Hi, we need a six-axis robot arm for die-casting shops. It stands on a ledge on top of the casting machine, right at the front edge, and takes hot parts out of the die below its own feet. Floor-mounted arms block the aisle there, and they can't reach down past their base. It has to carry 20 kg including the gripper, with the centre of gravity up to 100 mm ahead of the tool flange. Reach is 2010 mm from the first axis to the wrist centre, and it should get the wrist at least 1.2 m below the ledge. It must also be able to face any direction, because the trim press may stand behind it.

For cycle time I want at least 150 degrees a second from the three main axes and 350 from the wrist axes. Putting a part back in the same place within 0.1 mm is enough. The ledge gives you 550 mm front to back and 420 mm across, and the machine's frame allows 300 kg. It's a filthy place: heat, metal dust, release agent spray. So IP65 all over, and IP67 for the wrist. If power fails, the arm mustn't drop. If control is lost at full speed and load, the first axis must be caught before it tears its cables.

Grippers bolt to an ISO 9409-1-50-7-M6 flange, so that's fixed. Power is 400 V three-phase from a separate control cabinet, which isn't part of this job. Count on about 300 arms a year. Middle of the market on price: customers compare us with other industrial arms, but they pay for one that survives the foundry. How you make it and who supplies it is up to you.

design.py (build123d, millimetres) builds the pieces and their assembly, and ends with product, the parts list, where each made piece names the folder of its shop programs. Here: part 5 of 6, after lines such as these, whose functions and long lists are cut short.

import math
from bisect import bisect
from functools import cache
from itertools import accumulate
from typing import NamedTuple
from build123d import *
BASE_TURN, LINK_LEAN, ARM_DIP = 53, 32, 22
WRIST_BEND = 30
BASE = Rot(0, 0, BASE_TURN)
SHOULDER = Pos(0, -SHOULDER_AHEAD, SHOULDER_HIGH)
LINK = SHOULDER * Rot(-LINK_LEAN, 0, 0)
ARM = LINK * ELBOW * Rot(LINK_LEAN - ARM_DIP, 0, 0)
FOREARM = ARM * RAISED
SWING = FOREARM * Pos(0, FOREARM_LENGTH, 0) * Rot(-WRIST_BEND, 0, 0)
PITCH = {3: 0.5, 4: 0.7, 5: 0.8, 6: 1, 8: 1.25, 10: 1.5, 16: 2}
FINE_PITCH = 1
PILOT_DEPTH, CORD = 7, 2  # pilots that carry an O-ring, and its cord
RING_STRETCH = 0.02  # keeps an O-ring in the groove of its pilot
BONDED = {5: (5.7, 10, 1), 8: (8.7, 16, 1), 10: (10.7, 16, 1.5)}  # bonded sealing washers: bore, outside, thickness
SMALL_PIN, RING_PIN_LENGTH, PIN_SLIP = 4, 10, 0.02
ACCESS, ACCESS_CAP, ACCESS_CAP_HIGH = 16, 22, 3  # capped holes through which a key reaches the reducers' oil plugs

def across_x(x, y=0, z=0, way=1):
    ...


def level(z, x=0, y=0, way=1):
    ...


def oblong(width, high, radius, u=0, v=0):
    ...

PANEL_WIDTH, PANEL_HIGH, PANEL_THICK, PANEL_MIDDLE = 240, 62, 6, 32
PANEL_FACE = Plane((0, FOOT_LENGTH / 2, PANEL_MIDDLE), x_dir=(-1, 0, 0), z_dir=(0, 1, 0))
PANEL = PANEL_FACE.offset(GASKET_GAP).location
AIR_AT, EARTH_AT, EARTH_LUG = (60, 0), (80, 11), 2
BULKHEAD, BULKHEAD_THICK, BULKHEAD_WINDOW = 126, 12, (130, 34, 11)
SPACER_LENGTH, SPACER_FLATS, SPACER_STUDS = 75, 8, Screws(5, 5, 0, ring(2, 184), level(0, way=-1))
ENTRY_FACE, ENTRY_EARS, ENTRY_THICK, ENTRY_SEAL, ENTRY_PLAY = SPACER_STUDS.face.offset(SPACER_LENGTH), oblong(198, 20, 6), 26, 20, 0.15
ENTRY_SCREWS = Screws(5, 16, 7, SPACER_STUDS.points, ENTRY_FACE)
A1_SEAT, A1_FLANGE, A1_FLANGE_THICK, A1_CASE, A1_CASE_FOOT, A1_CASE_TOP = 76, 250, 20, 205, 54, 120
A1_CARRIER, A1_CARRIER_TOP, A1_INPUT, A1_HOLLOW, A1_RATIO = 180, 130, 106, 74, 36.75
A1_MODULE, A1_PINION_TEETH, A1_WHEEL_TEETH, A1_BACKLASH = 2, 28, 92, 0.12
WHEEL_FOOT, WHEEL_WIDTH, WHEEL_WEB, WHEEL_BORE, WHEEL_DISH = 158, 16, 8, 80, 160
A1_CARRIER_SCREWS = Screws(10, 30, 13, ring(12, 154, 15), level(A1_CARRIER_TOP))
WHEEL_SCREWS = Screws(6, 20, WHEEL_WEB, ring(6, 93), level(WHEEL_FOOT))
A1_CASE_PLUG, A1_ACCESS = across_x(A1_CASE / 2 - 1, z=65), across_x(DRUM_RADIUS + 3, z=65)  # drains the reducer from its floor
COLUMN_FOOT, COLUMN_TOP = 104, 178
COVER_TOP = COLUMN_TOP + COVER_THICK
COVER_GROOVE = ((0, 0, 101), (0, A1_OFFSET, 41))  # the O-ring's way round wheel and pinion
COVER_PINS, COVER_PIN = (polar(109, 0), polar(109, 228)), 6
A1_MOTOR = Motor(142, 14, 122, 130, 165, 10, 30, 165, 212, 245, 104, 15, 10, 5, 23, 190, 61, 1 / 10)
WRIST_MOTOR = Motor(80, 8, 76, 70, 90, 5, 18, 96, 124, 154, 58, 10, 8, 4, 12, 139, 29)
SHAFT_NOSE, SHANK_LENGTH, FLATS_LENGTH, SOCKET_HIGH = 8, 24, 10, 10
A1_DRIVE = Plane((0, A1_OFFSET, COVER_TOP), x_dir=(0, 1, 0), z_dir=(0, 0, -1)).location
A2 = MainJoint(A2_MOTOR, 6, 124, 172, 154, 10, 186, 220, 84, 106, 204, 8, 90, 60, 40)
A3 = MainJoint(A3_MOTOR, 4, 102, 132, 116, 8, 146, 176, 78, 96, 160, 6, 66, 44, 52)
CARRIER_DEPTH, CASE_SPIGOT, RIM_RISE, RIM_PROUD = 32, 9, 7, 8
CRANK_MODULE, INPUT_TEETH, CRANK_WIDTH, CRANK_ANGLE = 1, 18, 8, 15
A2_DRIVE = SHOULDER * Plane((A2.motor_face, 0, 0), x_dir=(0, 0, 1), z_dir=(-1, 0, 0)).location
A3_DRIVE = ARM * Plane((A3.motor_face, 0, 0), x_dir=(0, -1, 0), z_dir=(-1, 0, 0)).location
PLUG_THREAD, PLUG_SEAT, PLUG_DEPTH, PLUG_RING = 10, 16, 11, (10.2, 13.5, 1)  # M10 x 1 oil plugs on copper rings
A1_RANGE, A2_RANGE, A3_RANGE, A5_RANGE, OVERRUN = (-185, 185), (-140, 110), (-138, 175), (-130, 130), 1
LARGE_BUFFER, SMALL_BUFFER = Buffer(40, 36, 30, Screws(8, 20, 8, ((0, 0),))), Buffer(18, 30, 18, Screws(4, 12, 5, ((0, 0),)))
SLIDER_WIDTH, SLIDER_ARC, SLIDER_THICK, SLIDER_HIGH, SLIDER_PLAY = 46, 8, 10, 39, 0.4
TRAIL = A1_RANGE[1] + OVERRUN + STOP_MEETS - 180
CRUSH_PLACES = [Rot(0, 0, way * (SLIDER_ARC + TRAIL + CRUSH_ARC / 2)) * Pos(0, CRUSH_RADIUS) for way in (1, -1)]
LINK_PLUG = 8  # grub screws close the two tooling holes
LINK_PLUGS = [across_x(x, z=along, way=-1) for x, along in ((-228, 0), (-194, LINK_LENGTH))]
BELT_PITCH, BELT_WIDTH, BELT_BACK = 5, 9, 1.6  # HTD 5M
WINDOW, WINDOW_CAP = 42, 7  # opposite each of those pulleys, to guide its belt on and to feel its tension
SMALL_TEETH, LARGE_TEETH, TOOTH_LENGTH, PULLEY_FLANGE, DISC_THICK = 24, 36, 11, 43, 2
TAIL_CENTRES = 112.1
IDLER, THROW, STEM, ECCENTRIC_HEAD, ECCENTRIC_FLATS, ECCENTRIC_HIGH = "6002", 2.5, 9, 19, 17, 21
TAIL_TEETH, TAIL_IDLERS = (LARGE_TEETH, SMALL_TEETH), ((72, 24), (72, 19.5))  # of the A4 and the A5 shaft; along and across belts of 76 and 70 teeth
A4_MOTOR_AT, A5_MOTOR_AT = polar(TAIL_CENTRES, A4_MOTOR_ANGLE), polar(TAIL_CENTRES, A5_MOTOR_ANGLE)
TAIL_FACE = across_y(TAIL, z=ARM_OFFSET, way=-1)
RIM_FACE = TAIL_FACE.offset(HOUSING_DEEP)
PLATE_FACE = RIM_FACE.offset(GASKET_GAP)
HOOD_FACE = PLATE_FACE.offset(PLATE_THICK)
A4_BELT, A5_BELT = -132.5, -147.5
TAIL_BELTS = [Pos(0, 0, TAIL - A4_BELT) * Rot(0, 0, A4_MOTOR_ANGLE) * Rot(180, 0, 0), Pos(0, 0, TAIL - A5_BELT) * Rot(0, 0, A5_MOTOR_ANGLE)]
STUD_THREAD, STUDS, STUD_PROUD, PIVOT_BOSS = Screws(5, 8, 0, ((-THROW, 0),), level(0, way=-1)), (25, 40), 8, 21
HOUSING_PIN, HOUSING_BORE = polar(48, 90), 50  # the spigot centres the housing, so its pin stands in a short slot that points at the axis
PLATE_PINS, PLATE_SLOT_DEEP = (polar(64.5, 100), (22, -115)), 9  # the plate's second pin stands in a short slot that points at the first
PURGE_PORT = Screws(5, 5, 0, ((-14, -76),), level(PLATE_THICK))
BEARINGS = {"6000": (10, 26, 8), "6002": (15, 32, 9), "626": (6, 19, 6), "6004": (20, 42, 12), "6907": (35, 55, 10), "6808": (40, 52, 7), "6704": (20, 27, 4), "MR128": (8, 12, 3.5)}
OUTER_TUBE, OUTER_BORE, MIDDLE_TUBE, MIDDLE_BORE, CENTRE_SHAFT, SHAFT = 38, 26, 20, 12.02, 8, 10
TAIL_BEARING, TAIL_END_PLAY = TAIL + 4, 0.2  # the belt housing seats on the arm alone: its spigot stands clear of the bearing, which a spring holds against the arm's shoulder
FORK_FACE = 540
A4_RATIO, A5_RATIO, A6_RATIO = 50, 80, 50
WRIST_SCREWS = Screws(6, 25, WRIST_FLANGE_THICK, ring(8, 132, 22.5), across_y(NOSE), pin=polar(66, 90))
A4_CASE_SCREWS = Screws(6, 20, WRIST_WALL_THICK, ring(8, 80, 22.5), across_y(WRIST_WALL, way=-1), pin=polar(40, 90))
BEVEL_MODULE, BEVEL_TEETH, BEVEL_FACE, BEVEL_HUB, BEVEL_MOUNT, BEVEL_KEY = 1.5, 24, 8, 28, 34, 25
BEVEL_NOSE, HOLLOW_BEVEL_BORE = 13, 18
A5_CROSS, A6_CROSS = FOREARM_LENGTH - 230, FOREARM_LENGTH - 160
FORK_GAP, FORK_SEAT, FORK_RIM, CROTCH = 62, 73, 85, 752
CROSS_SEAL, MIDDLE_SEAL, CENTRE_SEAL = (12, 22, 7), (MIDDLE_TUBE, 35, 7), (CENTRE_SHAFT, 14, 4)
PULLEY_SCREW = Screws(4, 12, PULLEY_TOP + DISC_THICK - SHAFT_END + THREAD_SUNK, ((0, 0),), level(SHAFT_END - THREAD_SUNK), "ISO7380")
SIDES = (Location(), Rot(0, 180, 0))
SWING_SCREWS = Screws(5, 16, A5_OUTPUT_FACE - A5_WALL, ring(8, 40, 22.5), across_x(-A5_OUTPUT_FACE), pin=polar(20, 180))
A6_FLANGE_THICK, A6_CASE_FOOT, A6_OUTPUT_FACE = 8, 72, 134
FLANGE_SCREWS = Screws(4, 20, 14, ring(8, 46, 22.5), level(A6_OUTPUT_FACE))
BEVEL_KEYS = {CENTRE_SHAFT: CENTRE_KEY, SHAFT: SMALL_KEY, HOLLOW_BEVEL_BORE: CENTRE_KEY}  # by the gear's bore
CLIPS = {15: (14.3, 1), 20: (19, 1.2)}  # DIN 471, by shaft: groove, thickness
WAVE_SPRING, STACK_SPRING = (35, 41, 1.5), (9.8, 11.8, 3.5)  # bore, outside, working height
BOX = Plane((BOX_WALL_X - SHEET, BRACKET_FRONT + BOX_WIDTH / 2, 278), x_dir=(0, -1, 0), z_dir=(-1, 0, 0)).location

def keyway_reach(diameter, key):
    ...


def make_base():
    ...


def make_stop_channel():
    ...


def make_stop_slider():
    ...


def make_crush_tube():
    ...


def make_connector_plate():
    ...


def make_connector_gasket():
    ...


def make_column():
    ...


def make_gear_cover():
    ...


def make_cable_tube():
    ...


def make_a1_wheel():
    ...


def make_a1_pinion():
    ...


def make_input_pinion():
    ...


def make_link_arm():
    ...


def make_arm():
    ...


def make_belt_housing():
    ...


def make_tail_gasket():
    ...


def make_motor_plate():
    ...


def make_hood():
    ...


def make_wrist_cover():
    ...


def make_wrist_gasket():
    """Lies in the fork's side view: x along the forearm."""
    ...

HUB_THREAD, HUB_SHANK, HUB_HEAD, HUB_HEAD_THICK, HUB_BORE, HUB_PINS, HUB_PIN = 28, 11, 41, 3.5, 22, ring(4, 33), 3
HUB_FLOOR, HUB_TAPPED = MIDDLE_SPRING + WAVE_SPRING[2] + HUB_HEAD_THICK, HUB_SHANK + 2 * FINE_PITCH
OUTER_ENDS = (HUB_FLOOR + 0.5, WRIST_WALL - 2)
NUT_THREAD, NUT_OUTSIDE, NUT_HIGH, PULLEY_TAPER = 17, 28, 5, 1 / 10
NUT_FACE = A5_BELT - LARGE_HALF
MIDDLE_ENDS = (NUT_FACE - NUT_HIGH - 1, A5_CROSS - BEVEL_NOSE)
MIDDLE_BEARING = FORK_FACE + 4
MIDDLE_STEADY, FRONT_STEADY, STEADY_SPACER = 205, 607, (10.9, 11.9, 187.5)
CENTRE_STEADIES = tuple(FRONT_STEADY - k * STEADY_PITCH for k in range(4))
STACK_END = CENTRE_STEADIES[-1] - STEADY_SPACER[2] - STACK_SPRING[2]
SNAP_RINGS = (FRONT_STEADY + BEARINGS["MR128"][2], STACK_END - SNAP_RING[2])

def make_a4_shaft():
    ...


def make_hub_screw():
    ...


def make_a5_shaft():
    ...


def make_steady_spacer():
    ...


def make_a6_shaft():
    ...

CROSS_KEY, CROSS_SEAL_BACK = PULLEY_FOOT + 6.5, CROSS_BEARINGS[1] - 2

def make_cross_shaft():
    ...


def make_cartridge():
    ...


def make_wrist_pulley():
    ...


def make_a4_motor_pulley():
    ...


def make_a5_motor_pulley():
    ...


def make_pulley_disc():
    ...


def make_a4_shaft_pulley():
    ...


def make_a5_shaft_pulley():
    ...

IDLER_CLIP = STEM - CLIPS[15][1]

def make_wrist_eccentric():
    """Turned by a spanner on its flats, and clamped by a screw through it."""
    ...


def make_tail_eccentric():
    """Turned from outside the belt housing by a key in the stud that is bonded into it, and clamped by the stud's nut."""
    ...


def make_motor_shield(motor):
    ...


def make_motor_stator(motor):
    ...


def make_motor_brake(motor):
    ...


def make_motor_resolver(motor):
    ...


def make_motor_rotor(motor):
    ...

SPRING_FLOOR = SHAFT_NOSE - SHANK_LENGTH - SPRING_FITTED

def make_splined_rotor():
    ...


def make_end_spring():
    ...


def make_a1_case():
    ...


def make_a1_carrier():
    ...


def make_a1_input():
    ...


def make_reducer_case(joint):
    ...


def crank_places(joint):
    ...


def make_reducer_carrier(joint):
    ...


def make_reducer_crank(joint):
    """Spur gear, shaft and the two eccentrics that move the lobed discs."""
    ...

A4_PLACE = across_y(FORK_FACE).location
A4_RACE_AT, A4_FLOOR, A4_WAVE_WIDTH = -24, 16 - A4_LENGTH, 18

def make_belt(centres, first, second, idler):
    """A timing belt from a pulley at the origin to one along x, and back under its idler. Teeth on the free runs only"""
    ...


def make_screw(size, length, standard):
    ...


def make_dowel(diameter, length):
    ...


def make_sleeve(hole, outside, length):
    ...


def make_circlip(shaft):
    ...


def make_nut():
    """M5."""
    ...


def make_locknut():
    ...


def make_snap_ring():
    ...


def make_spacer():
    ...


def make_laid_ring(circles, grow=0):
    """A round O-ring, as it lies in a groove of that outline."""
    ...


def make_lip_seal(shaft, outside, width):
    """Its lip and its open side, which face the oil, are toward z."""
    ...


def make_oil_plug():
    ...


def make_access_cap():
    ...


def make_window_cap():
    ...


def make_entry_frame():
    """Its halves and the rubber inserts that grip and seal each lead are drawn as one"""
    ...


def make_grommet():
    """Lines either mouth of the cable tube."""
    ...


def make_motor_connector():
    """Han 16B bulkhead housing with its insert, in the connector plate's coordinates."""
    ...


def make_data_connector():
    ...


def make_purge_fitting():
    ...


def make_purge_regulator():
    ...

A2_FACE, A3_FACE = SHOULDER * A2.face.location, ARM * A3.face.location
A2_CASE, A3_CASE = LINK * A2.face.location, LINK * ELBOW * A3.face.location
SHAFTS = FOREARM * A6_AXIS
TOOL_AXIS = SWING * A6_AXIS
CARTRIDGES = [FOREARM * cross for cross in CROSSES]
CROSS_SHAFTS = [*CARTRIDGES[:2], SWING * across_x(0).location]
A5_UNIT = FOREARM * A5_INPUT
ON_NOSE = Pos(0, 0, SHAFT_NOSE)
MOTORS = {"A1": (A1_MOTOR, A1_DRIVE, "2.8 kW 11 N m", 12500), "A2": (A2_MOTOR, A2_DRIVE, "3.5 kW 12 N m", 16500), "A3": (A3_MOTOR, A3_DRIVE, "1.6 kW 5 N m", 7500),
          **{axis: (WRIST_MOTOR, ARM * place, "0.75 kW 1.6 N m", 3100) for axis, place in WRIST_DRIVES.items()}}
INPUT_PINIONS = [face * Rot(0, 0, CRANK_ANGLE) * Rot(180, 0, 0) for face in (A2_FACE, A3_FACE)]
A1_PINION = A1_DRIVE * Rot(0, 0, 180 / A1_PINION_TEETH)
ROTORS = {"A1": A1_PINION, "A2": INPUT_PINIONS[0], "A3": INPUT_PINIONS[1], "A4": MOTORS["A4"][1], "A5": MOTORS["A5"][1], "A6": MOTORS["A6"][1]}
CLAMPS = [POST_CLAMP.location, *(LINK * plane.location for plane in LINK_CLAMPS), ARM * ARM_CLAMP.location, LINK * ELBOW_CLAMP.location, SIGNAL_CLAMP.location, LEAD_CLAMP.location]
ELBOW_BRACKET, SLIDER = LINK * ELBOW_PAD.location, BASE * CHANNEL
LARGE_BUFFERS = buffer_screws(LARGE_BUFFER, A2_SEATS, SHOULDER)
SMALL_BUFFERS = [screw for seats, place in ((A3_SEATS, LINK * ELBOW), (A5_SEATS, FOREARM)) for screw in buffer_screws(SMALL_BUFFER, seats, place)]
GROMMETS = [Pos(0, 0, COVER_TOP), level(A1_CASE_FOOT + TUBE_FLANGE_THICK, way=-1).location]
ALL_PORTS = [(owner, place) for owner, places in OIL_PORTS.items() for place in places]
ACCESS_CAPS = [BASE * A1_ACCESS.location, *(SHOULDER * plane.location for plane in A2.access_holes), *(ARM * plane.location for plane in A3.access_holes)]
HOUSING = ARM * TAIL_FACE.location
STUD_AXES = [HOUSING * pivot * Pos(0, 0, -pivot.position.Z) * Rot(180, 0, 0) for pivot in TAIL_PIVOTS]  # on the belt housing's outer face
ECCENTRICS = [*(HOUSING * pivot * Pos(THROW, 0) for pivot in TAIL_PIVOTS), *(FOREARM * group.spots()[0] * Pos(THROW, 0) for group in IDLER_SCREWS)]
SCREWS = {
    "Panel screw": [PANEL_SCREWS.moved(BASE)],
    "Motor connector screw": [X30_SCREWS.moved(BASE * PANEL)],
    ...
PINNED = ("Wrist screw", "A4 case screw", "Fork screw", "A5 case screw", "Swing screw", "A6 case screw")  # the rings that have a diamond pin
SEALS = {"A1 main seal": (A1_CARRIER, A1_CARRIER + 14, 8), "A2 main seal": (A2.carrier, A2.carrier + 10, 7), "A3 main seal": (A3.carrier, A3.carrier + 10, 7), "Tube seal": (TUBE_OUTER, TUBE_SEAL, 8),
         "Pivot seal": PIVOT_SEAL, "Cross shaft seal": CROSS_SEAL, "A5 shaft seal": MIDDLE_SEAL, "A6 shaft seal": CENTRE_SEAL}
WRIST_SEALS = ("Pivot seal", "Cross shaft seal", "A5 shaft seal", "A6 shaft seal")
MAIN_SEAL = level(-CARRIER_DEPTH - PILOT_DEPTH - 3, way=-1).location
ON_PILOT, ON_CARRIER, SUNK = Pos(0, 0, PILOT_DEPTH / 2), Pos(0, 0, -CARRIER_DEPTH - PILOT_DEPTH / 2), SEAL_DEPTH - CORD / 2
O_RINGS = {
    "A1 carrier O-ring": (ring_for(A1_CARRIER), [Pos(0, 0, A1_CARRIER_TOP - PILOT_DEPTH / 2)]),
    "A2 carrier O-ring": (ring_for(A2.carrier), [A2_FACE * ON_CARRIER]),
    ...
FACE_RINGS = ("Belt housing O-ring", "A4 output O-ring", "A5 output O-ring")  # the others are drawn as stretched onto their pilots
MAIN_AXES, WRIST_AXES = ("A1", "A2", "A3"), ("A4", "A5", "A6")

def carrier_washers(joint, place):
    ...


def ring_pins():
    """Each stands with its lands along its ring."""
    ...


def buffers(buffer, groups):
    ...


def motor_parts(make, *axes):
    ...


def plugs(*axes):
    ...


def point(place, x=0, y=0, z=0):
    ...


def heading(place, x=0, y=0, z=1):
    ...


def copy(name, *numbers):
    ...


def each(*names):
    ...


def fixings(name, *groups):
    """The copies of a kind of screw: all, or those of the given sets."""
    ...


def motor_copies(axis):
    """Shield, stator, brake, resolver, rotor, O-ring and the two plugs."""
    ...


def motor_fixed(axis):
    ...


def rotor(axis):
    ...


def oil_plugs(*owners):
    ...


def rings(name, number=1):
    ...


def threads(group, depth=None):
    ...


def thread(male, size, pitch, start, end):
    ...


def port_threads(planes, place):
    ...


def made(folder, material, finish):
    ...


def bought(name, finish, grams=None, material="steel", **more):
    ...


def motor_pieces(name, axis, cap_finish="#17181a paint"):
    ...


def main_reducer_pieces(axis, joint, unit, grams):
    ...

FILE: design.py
def pieces():
    orange, black, silver = "#e8500f paint", "#1b1c1e paint", "#b4b7ba paint"
    iron, cast, bar, gear, steel = "ductile iron", "aluminium A356", "aluminium 6061-T6", "case-hardening steel 16MnCr5", "steel C45"
    tempered = "alloy steel 42CrMo4"
    a1, a4, a5, a6 = ("hollow cycloidal reducer size 120 36.75:1 1176 N m", "hollow strain wave reducer size 32 50:1 76 N m, 216 peak", "strain wave reducer size 25 80:1 63 N m, 137 peak",
                      "strain wave reducer size 20 50:1 25 N m, 73 peak")
    special = {name: f"ball bearing {name}-2RS" for name in ("6907", "6808", "6704", "MR128")}
    plug = [[thread(False, motor.plug, 1, (0, 0, 2), (0, 0, SOCKET_HIGH))] for motor in (A1_MOTOR, WRIST_MOTOR)]
    mitre = {hole: bought(f"hardened mitre gear m1.5 z24 bore {hole} with keyway", "blackened steel", threads=[thread(False, 4, 0.7, (keyway_reach(hole, key), 0, BEVEL_KEY), (BEVEL_HUB / 2, 0, BEVEL_KEY))])
             for hole, key in BEVEL_KEYS.items() if hole != HOLLOW_BEVEL_BORE}
    hub_threads = [thread(male, HUB_THREAD, FINE_PITCH, (0, 0, start), (0, 0, end)) for male, start, end in ((False, OUTER_ENDS[0], OUTER_ENDS[0] + HUB_TAPPED), (True, HUB_SHANK, 2 * FINE_PITCH))]
    return {
        "Base": made("base", iron, black), "Column": made("column", iron, orange), "Link arm": made("link_arm", cast, orange), "Arm": made("arm", cast, orange),
        "Connector plate": made("connector_plate", "aluminium 5052-H32", "aluminium"), "Connector gasket": made("connector_gasket", "rubber NBR", "black rubber"),
        "Gear cover": made("gear_cover", bar, black), "Cable tube": made("cable_tube", bar, "aluminium"),
        "A1 wheel": made("a1_wheel", tempered, "steel"), "A1 pinion": made("a1_pinion", tempered, "steel"), "Input pinion": made("input_pinion", gear, "steel"),
        "Column bracket": made("column_bracket", "structural steel S355", "zinc steel"), "Elbow bracket": made("elbow_bracket", "structural steel S355", black),
        "Resolver box": made("resolver_box", cast, black), "Box lid": made("box_lid", "aluminium 5052-H32", black), "Box gasket": made("box_gasket", "rubber NBR", "black rubber"),
        "Resolver board": made("resolver_board", "FR4", "green"),
        "Belt housing": made("belt_housing", cast, black), "Motor plate": made("motor_plate", bar, black), "Hood": made("hood", cast, orange),
        "Tail gasket": made("tail_gasket", "rubber NBR", "black rubber"), "Tail eccentric": made("tail_eccentric", steel, "steel"), "Wrist eccentric": made("wrist_eccentric", steel, "steel"),
        "Hub screw": {**made("hub_screw", steel, "steel"), "threads": hub_threads[1:]}, "Steady spacer": made("steady_spacer", "stainless steel 304", "stainless steel"),
        "A4 shaft": {**made("a4_shaft", steel, "steel"), "threads": hub_threads[:1]}, "A5 shaft": made("a5_shaft", steel, "steel"), "A6 shaft": made("a6_shaft", tempered, "steel"),
        "Stop channel": made("stop_channel", tempered, "blackened steel"), "Stop slider": made("stop_slider", tempered, "blackened steel"), "Crush tube": made("crush_tube", "aluminium 6063-T6", "aluminium"),
        "A4 motor pulley": made("a4_motor_pulley", steel, "steel"), "A5 motor pulley": made("a5_motor_pulley", steel, "steel"),
        "A4 shaft pulley": made("a4_shaft_pulley", steel, "steel"), "A5 shaft pulley": made("a5_shaft_pulley", steel, "steel"),
        "Wrist housing": made("wrist_housing", cast, silver), "Fork": made("fork", cast, silver), "Swing housing": made("swing_housing", cast, silver),
        "Wrist cover": made("wrist_cover", cast, silver), "Wrist gasket": made("wrist_gasket", "rubber FKM", "#9fd0b8 rubber"),
        "Cartridge": made("cartridge", bar, "aluminium"), "Cross shaft": made("cross_shaft", steel, "steel"), "Wrist pulley": made("wrist_pulley", steel, "steel"),
        "Pulley disc": made("pulley_disc", "stainless steel 304", "stainless steel"), "Tool flange": made("tool_flange", "stainless steel 304", "stainless steel"),
        **motor_pieces("A1 motor", "A1"), **motor_pieces("A2 motor", "A2", "#8d9092 paint"), **motor_pieces("A3 motor", "A3"), **motor_pieces("Wrist motor", "A4"),
        "Motor plug": bought("angled circular plug M23, with a 630 V 30 A or a resolver insert", "#2a2b2d paint", 110, "zinc", threads=plug[0]),
        "Small motor plug": bought("circular plug M12, with a 630 V 8 A or a resolver insert", "nickel", 30, "zinc", threads=plug[1]),
        "A1 reducer case": bought(a1, "steel", 8200, threads=port_threads([A1_CASE_PLUG], Location())),
        "A1 reducer carrier": bought(a1, "steel", 9600, threads=threads(A1_CARRIER_SCREWS)), "A1 reducer input": bought(a1, "steel", 3200, threads=threads(WHEEL_SCREWS)),
        **main_reducer_pieces("A2", A2, "cycloidal reducer 40 pins 1225 N m", 15200), **main_reducer_pieces("A3", A3, "cycloidal reducer 52 pins 450 N m", 8400),
        "A4 reducer case": bought(a4, "steel", 1800, threads=threads(A4_CASE_SCREWS.within(A4_PLACE))), "A4 reducer output": bought(a4, "steel", 2000), "A4 reducer input": bought(a4, "steel", 600),
        "A5 reducer case": bought(a5, "steel", 600), "A5 reducer input": bought(a5, "steel", 350, threads=threads(PULLEY_SCREW)),
        "A5 reducer output": bought(a5, "steel", 750, threads=threads(SWING_SCREWS.moved(SWING).within(A5_UNIT))),
        "A6 reducer case": bought(a6, "stainless steel", 620), "A6 reducer input": bought(a6, "steel", 180), "A6 reducer output": bought(a6, "steel", 500, threads=threads(FLANGE_SCREWS)),
        "Mitre gear": mitre[SHAFT], "Centre mitre gear": mitre[CENTRE_SHAFT], "Hollow mitre gear": bought(f"hardened mitre gear m1.5 z24 bore {HOLLOW_BEVEL_BORE} with keyway", "blackened steel"),
        **{name: bought(f"high-power timing belt HTD {length}-5M-9", "#8c8a80 rubber", material="rubber") for name, length in (("Tail belt", 380), ("Short tail belt", 350), ("A5 belt", 585), ("A6 belt", 450))},
        **{f"Bearing {name} {part}": bought(special.get(name, f"BEARING {name}"), "steel") for name in BEARINGS for part in ("inner", "outer")},
        **{name: bought("radial shaft seal FKM {}x{}x{}".format(*sizes) + ", pressure type" * (name in WRIST_SEALS), "#5a3a28 rubber", material="rubber FKM") for name, sizes in SEALS.items()},
        **{name: bought(f"ORING {ring_bore}x{CORD}" if name in FACE_RINGS else f"O-ring FKM {round(ring_bore * (1 - RING_STRETCH))} x {CORD}", "black rubber", material="rubber FKM")
           for name, (ring_bore, _) in O_RINGS.items()},
        **{name: bought(f"O-ring FKM {ring_bore} x {CORD}", "black rubber", material="rubber FKM") for name, ring_bore in (("Cover O-ring", 225), ("Entry O-ring", 93))},
        **{name: bought(f"bonded sealing washer M{size}", "zinc steel") for name, size in (("A2 sealing washer", A2.carrier_screw), ("A3 sealing washer", A3.carrier_screw), ("Stud washer", STUD_THREAD.size))},
        "Copper ring": bought("sealing ring DIN 7603 A 10x13.5", "copper", material="copper"),
        **{f"{axis} stud": {"bought": f"ISO4026 M5x{length}"} for axis, length in zip(("A4", "A5"), STUDS)}, "Stud nut": {"bought": "ISO4032 M5"},
        **{name: {"bought": f"{groups[0].standard} M{groups[0].size}x{groups[0].length}"} for name, groups in SCREWS.items()},
        "Grub screw": {"bought": f"ISO4026 M{LINK_PLUG}x10"}, "Set screw": {"bought": "ISO4026 M4x6"},
        "Earth lug": bought("ring cable lug M6 on a serrated lock washer", "tin", material="copper"),  # drawn as one ring
        "Cover pin": {"bought": f"ISO2338 {COVER_PIN}x20"}, "Tail pin": {"bought": f"ISO2338 {SMALL_PIN}x16"},
        "Ring pin": bought(f"diamond dowel pin {SMALL_PIN}x{RING_PIN_LENGTH}, hardened and ground, round shank m6 to press in, head f7", "steel"),
        "Washer": {"bought": "ISO7089 M6"}, "Small washer": {"bought": "ISO7089 M5"}, "Gland": {"bought": "GLAND M12"},
        # The two halves of a lock washer come glued together, and are drawn as one ring
        "Lock washer": bought("wedge lock washer pair M8", "zinc steel"), "Small lock washer": bought("wedge lock washer pair M5, stainless", "stainless steel", material="stainless steel"),
        "End spring": bought("compression spring 0.8 x 6.4, 16 long when free, 19 N at 12", "steel", material="spring steel"),
        "Access cap": bought(f"push-in cap for a {ACCESS} mm hole", "#d9dadc plastic", material="TPU"), "Window cap": bought(f"sealing cap NBR {WINDOW}x{WINDOW_CAP}", "black rubber", material="rubber NBR"),
        "Entry frame": bought("split push-in cable entry frame IP66 with strain relief, 9 leads", "black plastic", material="PA6-GF30"),
        "Spacer": bought(f"hexagon spacer M5 x {SPACER_LENGTH}, male and female", "zinc steel", threads=[thread(True, 5, PITCH[5], (0, 0, 0), (0, 0, -SPACER_STUDS.length)),
                                                                                                 thread(False, 5, PITCH[5], (0, 0, SPACER_LENGTH), (0, 0, SPACER_LENGTH - ENTRY_SCREWS.thread_depth))]),
        "Locknut": bought(f"locknut KM3 M{NUT_THREAD}x{FINE_PITCH}", "steel", threads=[thread(False, NUT_THREAD, FINE_PITCH, (0, 0, 0), (0, 0, NUT_HIGH))]),
        "Snap ring": bought("snap ring SB 12 for a bore", "blackened steel", material="spring steel"),
        "Centre key": bought("parallel key DIN 6885 2x2x10", "steel"), "Small key": bought("parallel key DIN 6885 3x3x10", "steel"), "Tube key": bought("parallel key DIN 6885-3 5x3x12", "steel"),
        **{name: bought(f"circlip DIN 471 {shaft}x{CLIPS[shaft][1]}", "blackened steel", material="spring steel") for name, shaft in (("Circlip", 20), ("Small circlip", 15))},
        "Wave washer": bought("wave washer 35x41, 3 high when free, 40 N at 1.5", "steel", material="spring steel"),  # drawn as a ring of its working height
        "Stack spring": bought("multi-turn wave spring 9.8x11.8, 7 high when free, 20 N at 3.5", "steel", material="spring steel"),  # likewise
        "Grommet": bought("open cable grommet 60/52", "black rubber", material="rubber NBR"),
        "Oil plug": bought("screw plug DIN 908 M10x1", "zinc steel", threads=[thread(True, PLUG_THREAD, 1, (0, 0, 0), (0, 0, -8))]),
        **{name: bought("polyurethane stop buffer {}x{}x{} with steel insert".format(*buffer[:3]), "black plastic", grams, "TPU") for name, buffer, grams in (("Buffer", LARGE_BUFFER, 70), ("Small buffer", SMALL_BUFFER, 15))},
        "Signal clamp": bought("split triple conduit clamp 28/40/28", "black plastic", material="PA6-GF30"), "Lead clamp": bought("split conduit clamp 28 with strain relief", "black plastic", material="PA6-GF30"),
        "Conduit clamp": bought("split twin conduit clamp 40/28 with strain relief", "black plastic", material="PA6-GF30"), "Elbow clamp": bought("split twin conduit clamp 40/28, aluminium", "#e4e6e8 paint", material="aluminium"),
        "Motor connector": bought("heavy-duty connector Han 16B, potted, 6 motors 500 V 40 A and 6 brakes", "#6d7073 paint", 320, "aluminium"),
        "Data connector": bought("flange socket M23, potted, 17-pole 24 V", "nickel", 60, "zinc"),
        "Purge regulator": bought("air regulator 0.1 bar M10x1", "aluminium", 90, "aluminium", threads=[thread(True, PLUG_THREAD, 1, (0, 0, 0), (0, 0, -8))]),
        "Purge fitting": bought("push-in fitting M5 for 6 mm hose", "nickel", 6, "brass", threads=[thread(True, 5, 0.8, (0, 0, 0), (0, 0, -5))]),
    }


def cross_shaft_parts(k):
    return [*copy("Cross shaft", k), *copy("Mitre gear", k), *copy("Set screw", k), *copy("Small key", k, k + 3), *copy("Bearing 6000 inner", 2 * k - 1, 2 * k), *pulley_parts(k)]


def pulley_parts(k):
    return [*copy("Wrist pulley", k), *copy("Pulley disc", k), *copy("Pulley screw", k)]


def idler_parts(*numbers):
    """What stands still of those idlers: 1 and 2 are in the tail, 3 and 4 in the wrist."""
    return [name for k in numbers for name in (f"Tail eccentric-{k}" if k < 3 else f"Wrist eccentric-{k - 2}", f"Bearing 6002 inner-{k}", f"Small circlip-{k}")]


def all_fixings(*names):
    return [name for kind in names for name in fixings(kind)]


def bodies():
    return {
        "base": each("Base"),
        "slider": each("Stop slider"),
        "column": [*each("Column", "A1 reducer carrier", "A1 carrier O-ring", "Gear cover", "Cover O-ring", "Cable tube", "Tube O-ring", "Grommet", "A2 reducer carrier", "A2 carrier O-ring", "Column bracket", "Resolver box", "Box gasket", "Box lid",
                         "Resolver board", "Conduit clamp", "Signal clamp", "Lead clamp"), *motor_fixed("A1"), *motor_fixed("A2"), *copy("Cover pin", 1, 2), *oil_plugs("column"), *copy("Access cap", 2, 3), *copy("Grommet", 2),
                   *copy("Buffer", 1, 2), *copy("Gland", *range(1, 8)), *copy("A2 sealing washer", *range(1, 13)), *copy("Earth lug", 3), *fixings("Earth screw", 2), *copy("Lock washer", 1, 2),
                   *all_fixings("A1 carrier screw", "Gear cover screw", "Tube screw", "Large motor screw", "A2 carrier screw", "Bracket screw", "Box screw", "Board screw", "Lid screw"),
                   *fixings("Buffer screw"), *fixings("Short clamp screw", 0, 2, 3)],
        "A1 input": [*each("A1 reducer input", "A1 wheel"), *fixings("Wheel screw")],
        "A1 rotor": [rotor("A1"), *each("A1 pinion", "Pinion screw")],
        **{f"{axis} rotor": [rotor(axis), *copy("Input pinion", k), *copy("Pinion screw", k + 1)] for axis, k in (("A2", 1), ("A3", 2))},
        **{f"{axis} crank {k}": copy(f"{axis} reducer crank", k) for axis in ("A2", "A3") for k in (1, 2, 3)},
        "link": [*each("Link arm", "A2 reducer case", "A3 reducer case", "A2 main seal", "A3 main seal", "Elbow bracket", "Elbow clamp"), *all_fixings("A2 case screw", "A3 case screw"), *oil_plugs("A2", "A3"),
                 *copy("Small buffer", 1, 2), *fixings("Small buffer screw", 0, 1), *copy("Conduit clamp", 2, 3), *fixings("Clamp screw", 0, 1, 3), *fixings("Short clamp screw", 1), *copy("Grub screw", 1, 2)],
        "arm": [*each("Arm", "A3 reducer carrier", "A3 carrier O-ring", "Belt housing", "Motor plate", "Hood", "Purge fitting", "Wrist housing", "A4 reducer case", "Bearing 6907 outer", "Tail belt", "Short tail belt"),
                *each("Belt housing O-ring", "Tail gasket", "Nose O-ring", "A4 case O-ring", "A4 stud", "A5 stud"), *idler_parts(1, 2), *copy("Stud washer", 1, 2), *copy("Stud nut", 1, 2), *copy("Window cap", 1, 2),
                *copy("A3 sealing washer", *range(1, 13)), *oil_plugs("arm"), *copy("Access cap", 4), *copy("Washer", *range(1, 17)), *copy("Ring pin", 1, 2),
                *(name for axis in ("A3", *WRIST_AXES) for name in motor_fixed(axis)), *copy("Tail pin", 1, 2, 3), *copy("Conduit clamp", 4), *fixings("Clamp screw", 2),
                *all_fixings("A3 carrier screw", "A3 motor screw", "Belt housing screw", "Motor plate screw", "Wrist motor screw", "Hood screw", "Wrist screw", "A4 case screw")],
        **{f"{axis} rotor": [rotor(axis), *each(f"{axis} motor pulley"), *copy("Motor pulley screw", k)] for axis, k in (("A4", 1), ("A5", 2))},
        **{f"idler {k}": copy("Bearing 6002 outer", k) for k in (1, 2, 3, 4)},
        "A4 shaft": [*each("A4 shaft", "A4 reducer input", "A4 shaft pulley", "Hub screw", "Wave washer", "Bearing 6907 inner", "Bearing 6704 outer"), *copy("Bearing 6004 outer", 2), *copy("Tube key", 1, 2)],
        "A5 shaft": [*each("A5 shaft", "A5 shaft pulley", "Hollow mitre gear", "Locknut", "Bearing 6704 inner", "Stack spring", "A6 shaft seal"), *copy("Bearing 6004 inner", 1, 2),
                     *copy("Bearing MR128 outer", 1, 2, 3, 4), *copy("Steady spacer", 1, 2, 3, 4), *copy("Snap ring", 1, 2), *copy("Tube key", 3), *copy("Centre key", 2), *copy("Circlip", 1, 2)],
        "A6 shaft": [rotor("A6"), *each("A6 shaft", "Bearing 626 inner", "Centre mitre gear", "End spring"), *copy("Bearing MR128 inner", 1, 2, 3, 4), *copy("Set screw", 5), *each("Centre key")],
        "fork": [*each("Fork", "A4 reducer output", "A5 reducer case", "A5 belt", "A6 belt", "Bearing 6004 outer", "Bearing 626 outer", "Bearing 6808 inner"), *copy("Cartridge", 1, 2, 3),
                 *each("A4 output O-ring", "A5 case O-ring", "A5 shaft seal"), *copy("Cartridge O-ring", 1, 2, 3), *copy("Cross shaft seal", 1, 2, 3), *idler_parts(3, 4), *fixings("Eccentric screw"),
                 *oil_plugs("fork"), *copy("Ring pin", 3, 4), *copy("Small buffer", 3, 4), *fixings("Small buffer screw", 2, 3),
                 *copy("Bearing 6000 outer", *range(1, 7)), *copy("Wrist cover", 1, 2), *copy("Wrist gasket", 1, 2), *all_fixings("Fork screw", "Cartridge screw", "A5 case screw", "Wrist cover screw")],
        "A5 cross shaft": cross_shaft_parts(1), "A6 cross shaft": cross_shaft_parts(2), "pivot shaft": cross_shaft_parts(3),
        "A5 input": [*each("A5 reducer input"), *pulley_parts(4)],
        "swing": [*each("Swing housing", "A5 reducer output", "A6 reducer case", "Bearing 6808 outer", "Pivot seal", "A5 output O-ring", "A6 case O-ring"), *oil_plugs("swing"),
                  *copy("Ring pin", 5, 6), *copy("Small washer", *range(1, 9)), *all_fixings("Swing screw", "A6 case screw")],
        "A6 input": [*each("A6 reducer input"), *copy("Mitre gear", 4), *copy("Set screw", 4)],
        "flange": [*each("A6 reducer output", "Tool flange"), *fixings("Flange screw")],
    }


def hinge(name, on, moves, place, along=0, limits=None, drawn=0, way=1):
    """A hinge about the z axis of place; limits are the controller's, drawn is the angle in this pose."""
    found = {"name": name, "type": "hinge", "on": on, "moves": moves, "at": list(point(place, z=along)), "axis": heading(place, z=way)}
    return {**found, "range": [limit - drawn for limit in limits]} if limits else found


def joints():
    world = Location()
    # A1, A2, A3 and A5 meet their stops just beyond these ranges.
    return [
        hinge("A1", "base", "column", world, A1_SEAT + 10, A1_RANGE, -BASE_TURN),
        hinge("A2", "column", "link", A2_FACE, -80, A2_RANGE, -90 - LINK_LEAN),
        {**hinge("A3", "link", "arm", A3_FACE, -74, A3_RANGE, 90 - LINK_LEAN + ARM_DIP, -1), "after": {"A2": 122, "A5": -WRIST_BEND}},  # folds fully with the link level and the wrist straight
        hinge("A4", "arm", "fork", SHAFTS, FORK_FACE + A4_RACE_AT, (-350, 350)),
        hinge("A5", "fork", "swing", A5_UNIT, 0, A5_RANGE, WRIST_BEND),
        hinge("A6", "swing", "flange", TOOL_AXIS, A6_OUTPUT_FACE - 16, (-350, 350)),
        hinge("trailing stop", "base", "slider", SLIDER, SLIDER_THICK / 2, (-TRAIL, TRAIL)),
        hinge("A1 input", "column", "A1 input", world, A1_CASE_TOP - 10), hinge("A1 motor", "column", "A1 rotor", A1_DRIVE, -15, way=-1),
        hinge("A2 motor", "column", "A2 rotor", A2_FACE, 15), hinge("A3 motor", "arm", "A3 rotor", A3_FACE, 15),
        *(hinge(f"{axis} crank {k + 1}", on, f"{axis} crank {k + 1}", face * place, -CARRIER_DEPTH - 20) for axis, on, joint, face in (("A2", "column", A2, A2_FACE), ("A3", "arm", A3, A3_FACE))
          for k, place in enumerate(crank_places(joint))),
        hinge("A4 shaft", "arm", "A4 shaft", SHAFTS, TAIL_BEARING + 4), hinge("A4 motor", "arm", "A4 rotor", ROTORS["A4"], -10),
        hinge("A5 input", "fork", "A5 input", A5_UNIT, FORK_SEAT + 2), hinge("A5 cross shaft", "fork", "A5 cross shaft", CROSS_SHAFTS[0], FORK_GAP),
        # The A5 and A6 shafts also run in bearings of the shafts around them, and the pivot shaft's bearings are in the fork: each hinge is on the body that its gear meshes in
        hinge("A5 shaft", "fork", "A5 shaft", SHAFTS, MIDDLE_BEARING + 6), hinge("A5 motor", "arm", "A5 rotor", ROTORS["A5"], -10),
        hinge("A6 input", "swing", "A6 input", TOOL_AXIS, A6_CASE_FOOT + 7), hinge("pivot shaft", "swing", "pivot shaft", CROSS_SHAFTS[2], FORK_GAP),
        hinge("A6 cross shaft", "fork", "A6 cross shaft", CROSS_SHAFTS[1], FORK_GAP), hinge("A6 motor", "fork", "A6 shaft", SHAFTS, A6_CROSS + BEVEL_MOUNT + 3),
        *(hinge(f"idler {k}", on, f"idler {k}", place, STEM + BELT_WIDTH / 2) for k, on, place in zip((1, 2, 3, 4), ("arm", "arm", "fork", "fork"), ECCENTRICS)),
    ]


def couples():
    def geared(follows, drive, ratio, first, second, **more):
        return {"follows": follows, "drive": drive, "ratio": ratio, "between": [first, second], **more}

    def belted(follows, drive, belt, first, second):
        return {"follows": follows, "drive": drive, "belt": belt, "between": [first, second]}

    def cycloidal(axis, joint, pinion_copy, sign):
        return [geared(f"{axis} crank 1", axis, sign * joint.pins, f"{axis} reducer crank-1", f"{axis} reducer case-1", unit=True),
                geared(f"{axis} motor", f"{axis} crank 1", -joint.crank_teeth / INPUT_TEETH, pinion_copy, f"{axis} reducer crank-1"),
                *(geared(f"{axis} crank {k}", f"{axis} motor", -INPUT_TEETH / joint.crank_teeth, f"{axis} reducer crank-{k}", pinion_copy) for k in (2, 3))]

    # The wrist's axes are coupled, which the controller allows for. With the motors held, a turn of A4 moves A5 by 4.5 and A6 by 7.2 degrees, and 130 degrees of A5
    return [
        geared("A1 input", "A1", A1_RATIO, "A1 reducer input-1", "A1 reducer carrier-1", unit=True), geared("A1 motor", "A1 input", -A1_WHEEL_TEETH / A1_PINION_TEETH, "A1 pinion-1", "A1 wheel-1"),
        *cycloidal("A2", A2, "Input pinion-1", 1), *cycloidal("A3", A3, "Input pinion-2", 1),
        geared("A4 shaft", "A4", -A4_RATIO, "A4 reducer input-1", "A4 reducer output-1", unit=True), belted("A4 motor", "A4 shaft", "Tail belt-1", "A4 motor pulley-1", "A4 shaft pulley-1"),
        geared("A5 input", "A5", -A5_RATIO, "A5 reducer input-1", "A5 reducer output-1", unit=True), belted("A5 cross shaft", "A5 input", "A5 belt-1", "Wrist pulley-1", "Wrist pulley-4"),
        geared("A5 shaft", "A5 cross shaft", 1, "Hollow mitre gear-1", "Mitre gear-1"), belted("A5 motor", "A5 shaft", "Short tail belt-1", "A5 motor pulley-1", "A5 shaft pulley-1"),
        geared("A6 input", "A6", -A6_RATIO, "A6 reducer input-1", "A6 reducer output-1", unit=True), geared("pivot shaft", "A6 input", -1, "Mitre gear-3", "Mitre gear-4"),
        belted("A6 cross shaft", "pivot shaft", "A6 belt-1", "Wrist pulley-2", "Wrist pulley-3"), geared("A6 motor", "A6 cross shaft", -1, "Centre mitre gear-1", "Mitre gear-2"),
        *({**belted(f"idler {k}", drive, belt, f"Bearing 6002 outer-{k}", pulley), "crossed": True}
          for k, drive, belt, pulley in ((1, "A4 shaft", "Tail belt-1", "A4 shaft pulley-1"), (2, "A5 shaft", "Short tail belt-1", "A5 shaft pulley-1"),
                                         (3, "pivot shaft", "A6 belt-1", "Wrist pulley-3"), (4, "A5 input", "A5 belt-1", "Wrist pulley-4"))),
    ]


def joins():
    idlers = [idler_parts(k) for k in (1, 2, 3, 4)]
    pressed = [("A1 main seal-1", "A1 reducer case-1"), ("Tube seal-1", "A1 reducer case-1"), ("A2 main seal-1", "A2 reducer case-1"), ("A3 main seal-1", "A3 reducer case-1"),
               ("Grommet-1", "Cable tube-1"), ("Grommet-2", "Cable tube-1"), ("Cover pin-1", "Column-1"), ("Cover pin-2", "Column-1"), ("Tail pin-1", "Arm-1"), ("Tail pin-2", "Belt housing-1"), ("Tail pin-3", "Belt housing-1"),
               ("Bearing 626 inner-1", "A6 shaft-1"), ("Bearing 6907 inner-1", "A4 shaft-1"), *((name, "A5 shaft-1") for name in (*copy("Bearing 6004 inner", 1, 2), "Hollow mitre gear-1")),
               ("Bearing 6808 outer-1", "Swing housing-1"), ("Pivot seal-1", "Swing housing-1"),
               ("A5 shaft seal-1", "A4 reducer output-1"), ("A6 shaft seal-1", "A5 shaft-1"), *zip(copy("Cross shaft seal", 1, 2, 3), copy("Cartridge", 1, 2, 3)),
               *zip(copy("Ring pin", *range(1, 7)), each("Arm", "A4 reducer case", "Fork", "Fork", "A5 reducer output", "Swing housing")),
               *zip(copy("Access cap", 1, 2, 3, 4), each("Base", "Column", "Column", "Arm")), *((cap, "Belt housing-1") for cap in copy("Window cap", 1, 2)),
               *((inner, eccentric) for eccentric, inner, _ in idlers),
               *((f"Bearing 6000 inner-{k}", f"Cross shaft-{(k + 1) // 2}") for k in range(1, 7))]
    return [*([a, b, "press"] for a, b in pressed), *([f"{name}-{k}", "A5 shaft-1", "snap"] for name in ("Circlip", "Snap ring") for k in (1, 2)),
            *([clip, eccentric, "snap"] for eccentric, _, clip in idlers), ["Bearing 6704 inner-1", "A5 shaft-1", "glue"]]


def order():
    world, panel = Location(), BASE * PANEL

    def put(names, place=world, travel=60, way=(0, 0, 1)):
        return {"put": names, "from": heading(place, *way), "travel": travel}

    def under(names, place, travel=60):
        return put(names, place, travel, (0, 0, -1))

    def screw(name, *groups, travel=0):
        return [put(fixings(name, k), group.face.location, travel or group.length + 25) for k, group in enumerate(SCREWS[name]) if not groups or k in groups]

    def group(name, first, *steps):
        return {"group": name, "steps": [{"put": first}, *steps]}

    def stretched(name):
        return {"put": [name], "in_place": "opened"}

    def motor(axis, *shaft_end):
        parts, place = motor_copies(axis), MOTORS[axis][1]
        return [group(f"{axis} motor", parts[:5], stretched(parts[5]), *shaft_end), under([f"@{axis} motor"], place, 110)]

    def plug_in(axis):
        return put(motor_copies(axis)[6:], MOTORS[axis][1], 40, (0, 1, 0))

    def plug_oil(*owners):
        return [put(copy(name, k + 1), place, 30) for k, (owner, place) in enumerate(ALL_PORTS) if owner in owners for name in ("Copper ring", "Oil plug")]

    def buffer(name, *numbers):
        kind = f"{name} screw"
        return [step for k in numbers for step in (put(copy(name, k), SCREWS[kind][k - 1].face.location, 25), *screw(kind, k - 1, travel=30))]

    def dowel(k):
        return put(copy("Ring pin", k), SCREWS[PINNED[k - 1]][0].face.location, 12)

    def main_reducer(axis, face):
        parts = [*each(f"{axis} reducer case", f"{axis} reducer carrier"), *copy(f"{axis} reducer crank", 1, 2, 3)]
        return [group(f"{axis} reducer", parts, put(each(f"{axis} main seal"), face), stretched(f"{axis} carrier O-ring-1"), *plug_oil(axis)), put([f"@{axis} reducer"], face, 100), *screw(f"{axis} case screw")]

    def bevel(k, place, travel=40):
        return [under(copy("Mitre gear", k), place, travel), put(copy("Set screw", k), place, 30, (1, 0, 0))]

    def idler(k, *stud):
        (eccentric, _, clip), place = idler_parts(k), ECCENTRICS[k - 1]
        return [group(f"idler {k}", [eccentric], under(rings("6002", k), place), under([clip], place), *stud), put([f"@idler {k}"], place, 80)]

    def carrier(axis, face):
        return [put(copy(f"{axis} sealing washer", *range(1, 13)), face), *screw(f"{axis} carrier screw")]

    def cartridge(k):
        place = CROSS_SHAFTS[k - 1]
        return [group(f"cartridge {k}", copy("Cross shaft", k), under(rings("6000", 2 * k - 1), place), put(copy("Cartridge", k), place), put(copy("Cross shaft seal", k), place),
                      put(rings("6000", 2 * k), place), stretched(f"Cartridge O-ring-{k}"),
                      put(copy("Small key", k, k + 3), place, 20, (1, 0, 0)), *bevel(k, place)), put([f"@cartridge {k}"], place, 80), *screw("Cartridge screw", k - 1)]

    def belt_side(side, belt, *numbers):
        place = FOREARM * SIDES[side] * across_x(0).location
        return [*idler(side + 3), *screw("Eccentric screw", side), put([f"Wrist pulley-{k}" for k in numbers], place), put(each(belt), place), put([f"Pulley disc-{k}" for k in numbers], place), *screw("Pulley screw", *(k - 1 for k in numbers)),
                put(copy("Wrist gasket", side + 1), place), put(copy("Wrist cover", side + 1), place), *screw("Wrist cover screw", side)]

    across = (1, 0, 0)
    return [
        {"put": each("Base")},
        group("A1 reducer", each("A1 reducer case", "A1 reducer carrier", "A1 reducer input"), put(each("A1 main seal")), under(each("Tube seal"), world), stretched("A1 carrier O-ring-1")),
        put(["@A1 reducer"], travel=80), *screw("A1 case screw"),
        put(each("Stop slider")), put(each("Stop channel")), *screw("Channel screw"), put(copy("Crush tube", 1, 2)), put(copy("Small lock washer", 1, 2)), *screw("Crush tube screw"),
        group("column", each("Column"), put(copy("Cover pin", 1, 2))), put(["@column"], travel=120), *screw("A1 carrier screw"), put(each("A1 wheel")), *screw("Wheel screw"),
        group("gear cover", each("Gear cover"), under(each("Cover O-ring"), world)), put(["@gear cover"]), *screw("Gear cover screw"), put(copy("Earth lug", 3)), *screw("Earth screw", 2),
        group("cable tube", each("Cable tube"), stretched("Tube O-ring-1"), under(copy("Grommet", 2), world)), put(["@cable tube"], travel=300), *screw("Tube screw"), put(each("Grommet")),
        *motor("A1", put(each("A1 pinion"), A1_DRIVE), *screw("Pinion screw", 0)), *screw("Large motor screw", 0),
        *buffer("Buffer", 1, 2),
        group("resolver box", each("Resolver box"), put(each("Resolver board"), BOX), *screw("Board screw"), put(copy("Gland", *range(1, 8)), BOX, 40, (0, 1, 0)),
              put(each("Box gasket"), BOX), put(each("Box lid"), BOX), *screw("Lid screw")),
        group("column bracket", each("Column bracket"), put(["@resolver box"], BOX), *screw("Box screw"), put(copy("Conduit clamp", 1), CLAMPS[0]),
              put(each("Signal clamp"), CLAMPS[5]), put(each("Lead clamp"), CLAMPS[6]), *screw("Short clamp screw", 0, 2, 3)),
        put(["@column bracket"], travel=300), put(copy("Lock washer", 1, 2)), *screw("Bracket screw"),
        group("link arm", each("Link arm"), *main_reducer("A2", A2_FACE), *main_reducer("A3", A3_FACE), *buffer("Small buffer", 1, 2),
              put(copy("Grub screw", 1, 2), CLAMPS[1]), put(copy("Conduit clamp", 2, 3), CLAMPS[1]), put(each("Elbow bracket"), ELBOW_BRACKET), *screw("Clamp screw", 0, 1, 3),
              put(each("Elbow clamp"), CLAMPS[4]), *screw("Short clamp screw", 1)),
        under(["@link arm"], A2_FACE, 160), *carrier("A2", A2_FACE),
        *motor("A2", put(copy("Input pinion", 1), A2_DRIVE), *screw("Pinion screw", 1)), *screw("Large motor screw", 1),
        put(each("Arm"), A3_FACE, 160), *carrier("A3", A3_FACE),
        *motor("A3", put(copy("Input pinion", 2), A3_DRIVE), *screw("Pinion screw", 2)), *screw("A3 motor screw"),
        group("wrist", each("Fork"), *buffer("Small buffer", 3, 4), dowel(3), dowel(4),
              group("inner shafts", each("A5 shaft"), put(copy("Snap ring", 1), SHAFTS, 20),
                    *(under(names, SHAFTS, at - MIDDLE_ENDS[0] + 20) for k, at in enumerate(CENTRE_STEADIES) for names in (rings("MR128", k + 1), copy("Steady spacer", k + 1))),
                    under(each("Stack spring"), SHAFTS, 20), under(copy("Snap ring", 2), SHAFTS, 20), put(copy("Circlip", 2), SHAFTS, 100), put(rings("6004"), SHAFTS, 100), put(copy("Circlip", 1), SHAFTS, 100),
                    put(copy("Centre key", 2), SHAFTS, 20, across), put(each("Hollow mitre gear"), SHAFTS), put(each("A6 shaft"), SHAFTS, 830),
                    put(each("A6 shaft seal"), SHAFTS, 140), put(each("Centre key"), SHAFTS, 20, across), put(each("Centre mitre gear"), SHAFTS), put(copy("Set screw", 5), SHAFTS, 30, across), put(rings("626"), SHAFTS)),
              under(["@inner shafts"], SHAFTS, 230),
              group("A4 reducer", each("A4 reducer case", "A4 reducer output", "A4 reducer input"), stretched("A4 case O-ring-1"), put(each("A4 output O-ring", "A5 shaft seal"), SHAFTS), dowel(2)),
              under(["@A4 reducer"], SHAFTS, 760), *screw("Fork screw"),
              group("wrist housing", each("Wrist housing"), stretched("Nose O-ring-1")), under(["@wrist housing"], SHAFTS, 740), under(copy("Washer", *range(9, 17)), SHAFTS, 110), *screw("A4 case screw", travel=110),
              under(rings("6704"), SHAFTS, 420),
              group("swing housing", each("Swing housing"), dowel(6)), put(["@swing housing"], SHAFTS, 140),
              group("A5 reducer", each("A5 reducer case", "A5 reducer output", "A5 reducer input"), stretched("A5 case O-ring-1"), under(each("A5 output O-ring"), A5_UNIT), dowel(5)),
              put(["@A5 reducer"], A5_UNIT), *screw("A5 case screw"), put(copy("Small washer", *range(1, 9)), CARTRIDGES[2], 140), *screw("Swing screw", travel=140),
              put(rings("6808"), CARTRIDGES[2]), put(each("Pivot seal"), CARTRIDGES[2]),
              group("A6 reducer", each("A6 reducer case", "A6 reducer output", "A6 reducer input"), stretched("A6 case O-ring-1"), *bevel(4, TOOL_AXIS)), put(["@A6 reducer"], TOOL_AXIS, 120),
              *screw("A6 case screw"), put(each("Tool flange"), TOOL_AXIS), *screw("Flange screw"),
              *cartridge(1), *cartridge(2), *cartridge(3), *belt_side(0, "A6 belt", 2, 3), *belt_side(1, "A5 belt", 1, 4)),
        group("outer shaft", each("A4 shaft"), under(rings("6907"), SHAFTS), put(copy("Tube key", 1, 2), SHAFTS, 20, across)), under(["@outer shaft"], SHAFTS, 620), under(copy("Tail pin", 1), SHAFTS),
        group("belt housing", each("Belt housing"), *(step for k, axis in ((1, "A4"), (2, "A5")) for step in idler(k, under(each(f"{axis} stud"), HOUSING))),
              *(under(names, HOUSING, 30) for names in (copy("Stud washer", 1, 2), copy("Stud nut", 1, 2), each("Belt housing O-ring")))),
        under(["@belt housing"], SHAFTS, 110), *screw("Belt housing screw"),
        dowel(1), put(["@wrist"], SHAFTS, 700),
        *({"put": [name], "path": [heading(SHAFTS, 0, 0, 40), heading(SHAFTS, u, v, 0)]} for names in (copy("Washer", *range(1, 9)), fixings("Wrist screw")) for name, (u, v) in zip(names, WRIST_SCREWS.points)),
        under(each("A4 shaft pulley"), SHAFTS, 110), under(each("Hub screw"), SHAFTS, 90), under(each("Wave washer"), SHAFTS, 80), under(rings("6004", 2), SHAFTS, 80),
        {"put": copy("Tube key", 3), "path": [heading(SHAFTS, 8, 0, 0), heading(SHAFTS, 0, 0, -70)]},
        under(copy("Tail belt", 1), SHAFTS, 80), under(each("A5 shaft pulley"), SHAFTS, 80), under(each("Locknut"), SHAFTS), under(each("Short tail belt"), SHAFTS),
        under(copy("Tail pin", 2, 3), SHAFTS), under(each("Tail gasket"), SHAFTS), under(each("Motor plate"), SHAFTS), *screw("Motor plate screw"),
        *(step for k, axis in enumerate(("A4", "A5")) for step in motor(axis, put(each(f"{axis} motor pulley"), ROTORS[axis]), *screw("Motor pulley screw", k, travel=80))),
        *motor("A6", put(each("End spring"), ROTORS["A6"])), *screw("Wrist motor screw"), put(copy("Window cap", 1, 2), SHAFTS, 12),
        *(plug_in(axis) for axis in (*MAIN_AXES, *WRIST_AXES)), under(each("Purge fitting"), SHAFTS), under(each("Hood"), SHAFTS, 200), *screw("Hood screw"),
        put(copy("Conduit clamp", 4), CLAMPS[3]), *screw("Clamp screw", 2),
        group("connector plate", each("Connector plate"), put(each("Motor connector", "Data connector", "Purge regulator", "Earth lug"), panel), under(copy("Earth lug", 2), panel),
              *screw("Motor connector screw"), *screw("Data connector screw"), *screw("Earth screw", 0, 1), under(copy("Spacer", 1, 2), panel),
              group("entry frame", each("Entry frame"), stretched("Entry O-ring-1")), under(["@entry frame"], panel), *screw("Entry frame screw")),
        put(each("Connector gasket"), panel), put(["@connector plate"], panel, 120), *screw("Panel screw"),
        *plug_oil("column", "arm", "fork", "swing"), *({**step, "travel": 60} for step in plug_oil("A1")), *(put(copy("Access cap", k + 1), place, 20) for k, place in enumerate(ACCESS_CAPS)),
    ]


if __name__ == "__main__":
    cover, gasket, cartridge, cross_shaft, pulley = make_wrist_cover(), make_wrist_gasket(), make_cartridge(), make_cross_shaft(), make_wrist_pulley()
    pulley_disc, input_pinion, tail_eccentric, wrist_eccentric = make_pulley_disc(), make_input_pinion(), make_tail_eccentric(), make_wrist_eccentric()
    crush_tube, steady_spacer = make_crush_tube(), make_steady_spacer()
    assembly = Compound(children=[
        BASE * make_base(),  # Base-1

        BASE * PANEL * make_entry_frame(),  # Entry frame-1
        BASE * PANEL * ENTRY_FACE.offset(ENTRY_SEAL).location * make_laid_ring(oblong(*BULKHEAD_WINDOW), -SUNK),  # Entry O-ring-1
        *[BASE * PANEL * spot * make_spacer() for spot in SPACER_STUDS.spots()],  # Spacer
        SLIDER * make_stop_channel(),  # Stop channel-1
        SLIDER * make_stop_slider(),  # Stop slider-1
        *[SLIDER * place * crush_tube for place in CRUSH_PLACES],  # Crush tube
        BASE * PANEL_FACE.location * make_connector_gasket(),  # Connector gasket-1
        BASE * PANEL * make_connector_plate(),  # Connector plate-1
        BASE * PANEL * make_motor_connector(),  # Motor connector-1
        BASE * PANEL * make_data_connector(),  # Data connector-1
        BASE * PANEL * Pos(*AIR_AT, PANEL_THICK) * make_purge_regulator(),  # Purge regulator-1
        *[group.spots()[0] * make_sleeve(6.4, 12, EARTH_LUG) for group in SCREWS["Earth screw"]],  # Earth lug
        BASE * make_a1_case(),  # A1 reducer case-1
        Location() * make_a1_carrier(),  # A1 reducer carrier-1
        Location() * make_a1_input(),  # A1 reducer input-1
        level(A1_CASE_TOP, way=-1).location * make_lip_seal(*SEALS["A1 main seal"]),  # A1 main seal-1
        Pos(0, 0, A1_CASE_FOOT) * make_lip_seal(*SEALS["Tube seal"]),  # Tube seal-1
        Location() * make_column(),  # Column-1
        Pos(0, 0, WHEEL_FOOT) * make_a1_wheel(),  # A1 wheel-1
        Pos(0, 0, COLUMN_TOP) * make_gear_cover(),  # Gear cover-1
        Pos(0, 0, COLUMN_TOP + SUNK) * make_laid_ring(COVER_GROOVE),  # Cover O-ring-1
        *[Pos(u, v, COLUMN_TOP - 9) * make_dowel(COVER_PIN, 20) for u, v in COVER_PINS],  # Cover pin
        Pos(0, 0, COVER_TOP) * make_cable_tube(),  # Cable tube-1
        *[place * make_grommet() for place in GROMMETS],  # Grommet
        A1_PINION * ON_NOSE * make_a1_pinion(),  # A1 pinion-1
        *[place * ON_NOSE * input_pinion for place in INPUT_PINIONS],  # Input pinion
        *motor_parts(make_motor_shield, "A1"),  # A1 motor shield
        *motor_parts(make_motor_stator, "A1"),  # A1 motor stator
        *motor_parts(make_motor_brake, "A1"),  # A1 motor brake
        *motor_parts(make_motor_resolver, "A1"),  # A1 motor resolver
        *motor_parts(make_motor_rotor, "A1"),  # A1 motor rotor
        *motor_parts(make_motor_shield, "A2"),  # A2 motor shield
        *motor_parts(make_motor_stator, "A2"),  # A2 motor stator
        *motor_parts(make_motor_brake, "A2"),  # A2 motor brake
        *motor_parts(make_motor_resolver, "A2"),  # A2 motor resolver
        *motor_parts(make_motor_rotor, "A2"),  # A2 motor rotor
        *motor_parts(make_motor_shield, "A3"),  # A3 motor shield
        *motor_parts(make_motor_stator, "A3"),  # A3 motor stator
        *motor_parts(make_motor_brake, "A3"),  # A3 motor brake
        *motor_parts(make_motor_resolver, "A3"),  # A3 motor resolver
        *motor_parts(make_motor_rotor, "A3"),  # A3 motor rotor
        *motor_parts(make_motor_shield, *WRIST_AXES),  # Wrist motor shield
        *motor_parts(make_motor_stator, *WRIST_AXES),  # Wrist motor stator
        *motor_parts(make_motor_brake, *WRIST_AXES),  # Wrist motor brake
        *motor_parts(make_motor_resolver, *WRIST_AXES),  # Wrist motor resolver
        *motor_parts(make_motor_rotor, "A4", "A5"),  # Wrist motor rotor
        ROTORS["A6"] * make_splined_rotor(),  # A6 motor rotor-1
        ROTORS["A6"] * Pos(0, 0, SPRING_FLOOR) * make_end_spring(),  # End spring-1
        *plugs(*MAIN_AXES),  # Motor plug
        *plugs(*WRIST_AXES),  # Small motor plug
        A2_CASE * make_reducer_case(A2),  # A2 reducer case-1
        A2_FACE * make_reducer_carrier(A2),  # A2 reducer carrier-1
        *[A2_FACE * place * make_reducer_crank(A2) for place in crank_places(A2)],  # A2 reducer crank
        A2_CASE * MAIN_SEAL * make_lip_seal(*SEALS["A2 main seal"]),  # A2 main seal-1
        *carrier_washers(A2, SHOULDER),  # A2 sealing washer
        LINK * make_link_arm(),  # Link arm-1
        *[LINK * plane.location * make_screw(LINK_PLUG, 10, "ISO4026") for plane in LINK_PLUGS],  # Grub screw
        A3_CASE * make_reducer_case(A3),  # A3 reducer case-1
        A3_FACE * make_reducer_carrier(A3),  # A3 reducer carrier-1
        *[A3_FACE * place * make_reducer_crank(A3) for place in crank_places(A3)],  # A3 reducer crank
        A3_CASE * MAIN_SEAL * make_lip_seal(*SEALS["A3 main seal"]),  # A3 main seal-1
        *carrier_washers(A3, ARM),  # A3 sealing washer
        *buffers(LARGE_BUFFER, LARGE_BUFFERS),  # Buffer
        *buffers(SMALL_BUFFER, SMALL_BUFFERS),  # Small buffer
        *[place * make_sleeve(*PLUG_RING) for _, place in ALL_PORTS],  # Copper ring
        *[place * Pos(0, 0, PLUG_RING[2]) * make_oil_plug() for _, place in ALL_PORTS],  # Oil plug
        *[place * make_access_cap() for place in ACCESS_CAPS],  # Access cap
        ARM * make_arm(),  # Arm-1
        HOUSING * make_belt_housing(),  # Belt housing-1
        ARM * RIM_FACE.location * make_tail_gasket(),  # Tail gasket-1
        ARM * PLATE_FACE.location * make_motor_plate(),  # Motor plate-1
        *[ARM * face.location * Pos(u, v, -7.5) * make_dowel(SMALL_PIN, 16) for face, spots in ((TAIL_FACE, [HOUSING_PIN]), (RIM_FACE, PLATE_PINS)) for u, v in spots],  # Tail pin
        ARM * HOOD_FACE.location * make_hood(),  # Hood-1
        ARM * PLATE_FACE.location * PURGE_PORT.spots()[0] * make_purge_fitting(),  # Purge fitting-1
        ROTORS["A4"] * ON_NOSE * make_a4_motor_pulley(),  # A4 motor pulley-1
        ROTORS["A5"] * ON_NOSE * make_a5_motor_pulley(),  # A5 motor pulley-1
        HOUSING * TAIL_BELTS[0] * make_belt(TAIL_CENTRES, TAIL_TEETH[0], SMALL_TEETH, TAIL_IDLERS[0]),  # Tail belt-1
        HOUSING * TAIL_BELTS[1] * make_belt(TAIL_CENTRES, TAIL_TEETH[1], SMALL_TEETH, TAIL_IDLERS[1]),  # Short tail belt-1
        *[HOUSING * Pos(*spot) * make_window_cap() for spot in (A4_MOTOR_AT, A5_MOTOR_AT)],  # Window cap
        *[place * tail_eccentric for place in ECCENTRICS[:2]],  # Tail eccentric
        *[place * wrist_eccentric for place in ECCENTRICS[2:]],  # Wrist eccentric
        *[place * Pos(0, 0, IDLER_CLIP) * make_circlip(BEARINGS[IDLER][0]) for place in ECCENTRICS],  # Small circlip
        STUD_AXES[0] * Pos(0, 0, STUD_PROUD) * make_screw(STUD_THREAD.size, STUDS[0], "ISO4026"),  # A4 stud-1
        STUD_AXES[1] * Pos(0, 0, STUD_PROUD) * make_screw(STUD_THREAD.size, STUDS[1], "ISO4026"),  # A5 stud-1
        *[place * make_sleeve(*BONDED[STUD_THREAD.size]) for place in STUD_AXES],  # Stud washer
        *[place * Pos(0, 0, BONDED[STUD_THREAD.size][2]) * make_nut() for place in STUD_AXES],  # Stud nut
        SHAFTS * Pos(0, 0, A4_BELT) * make_a4_shaft_pulley(),  # A4 shaft pulley-1
        SHAFTS * Pos(0, 0, A5_BELT) * make_a5_shaft_pulley(),  # A5 shaft pulley-1
        SHAFTS * make_a4_shaft(),  # A4 shaft-1
        SHAFTS * make_a5_shaft(),  # A5 shaft-1
        SHAFTS * make_a6_shaft(),  # A6 shaft-1
        SHAFTS * Pos(0, 0, HUB_FLOOR) * make_hub_screw(),  # Hub screw-1
        SHAFTS * level(NUT_FACE, way=-1).location * make_locknut(),  # Locknut-1
        *[SHAFTS * Pos(0, 0, at - STEADY_SPACER[2]) * steady_spacer for at in CENTRE_STEADIES],  # Steady spacer
        SHAFTS * Pos(0, 0, STACK_END) * make_sleeve(*STACK_SPRING),  # Stack spring-1
        *[SHAFTS * Pos(0, 0, at) * make_snap_ring() for at in SNAP_RINGS],  # Snap ring
        SHAFTS * Pos(0, 0, FORK_FACE - MIDDLE_SEAL[2]) * make_lip_seal(*MIDDLE_SEAL),  # A5 shaft seal-1
        SHAFTS * Pos(0, 0, MIDDLE_ENDS[1] - CENTRE_SEAL[2]) * make_lip_seal(*CENTRE_SEAL),  # A6 shaft seal-1
        *[place * level(CROSS_SEAL_BACK, way=-1).location * make_lip_seal(*CROSS_SEAL) for place in CARTRIDGES],  # Cross shaft seal
        *ring_pins(),  # Ring pin
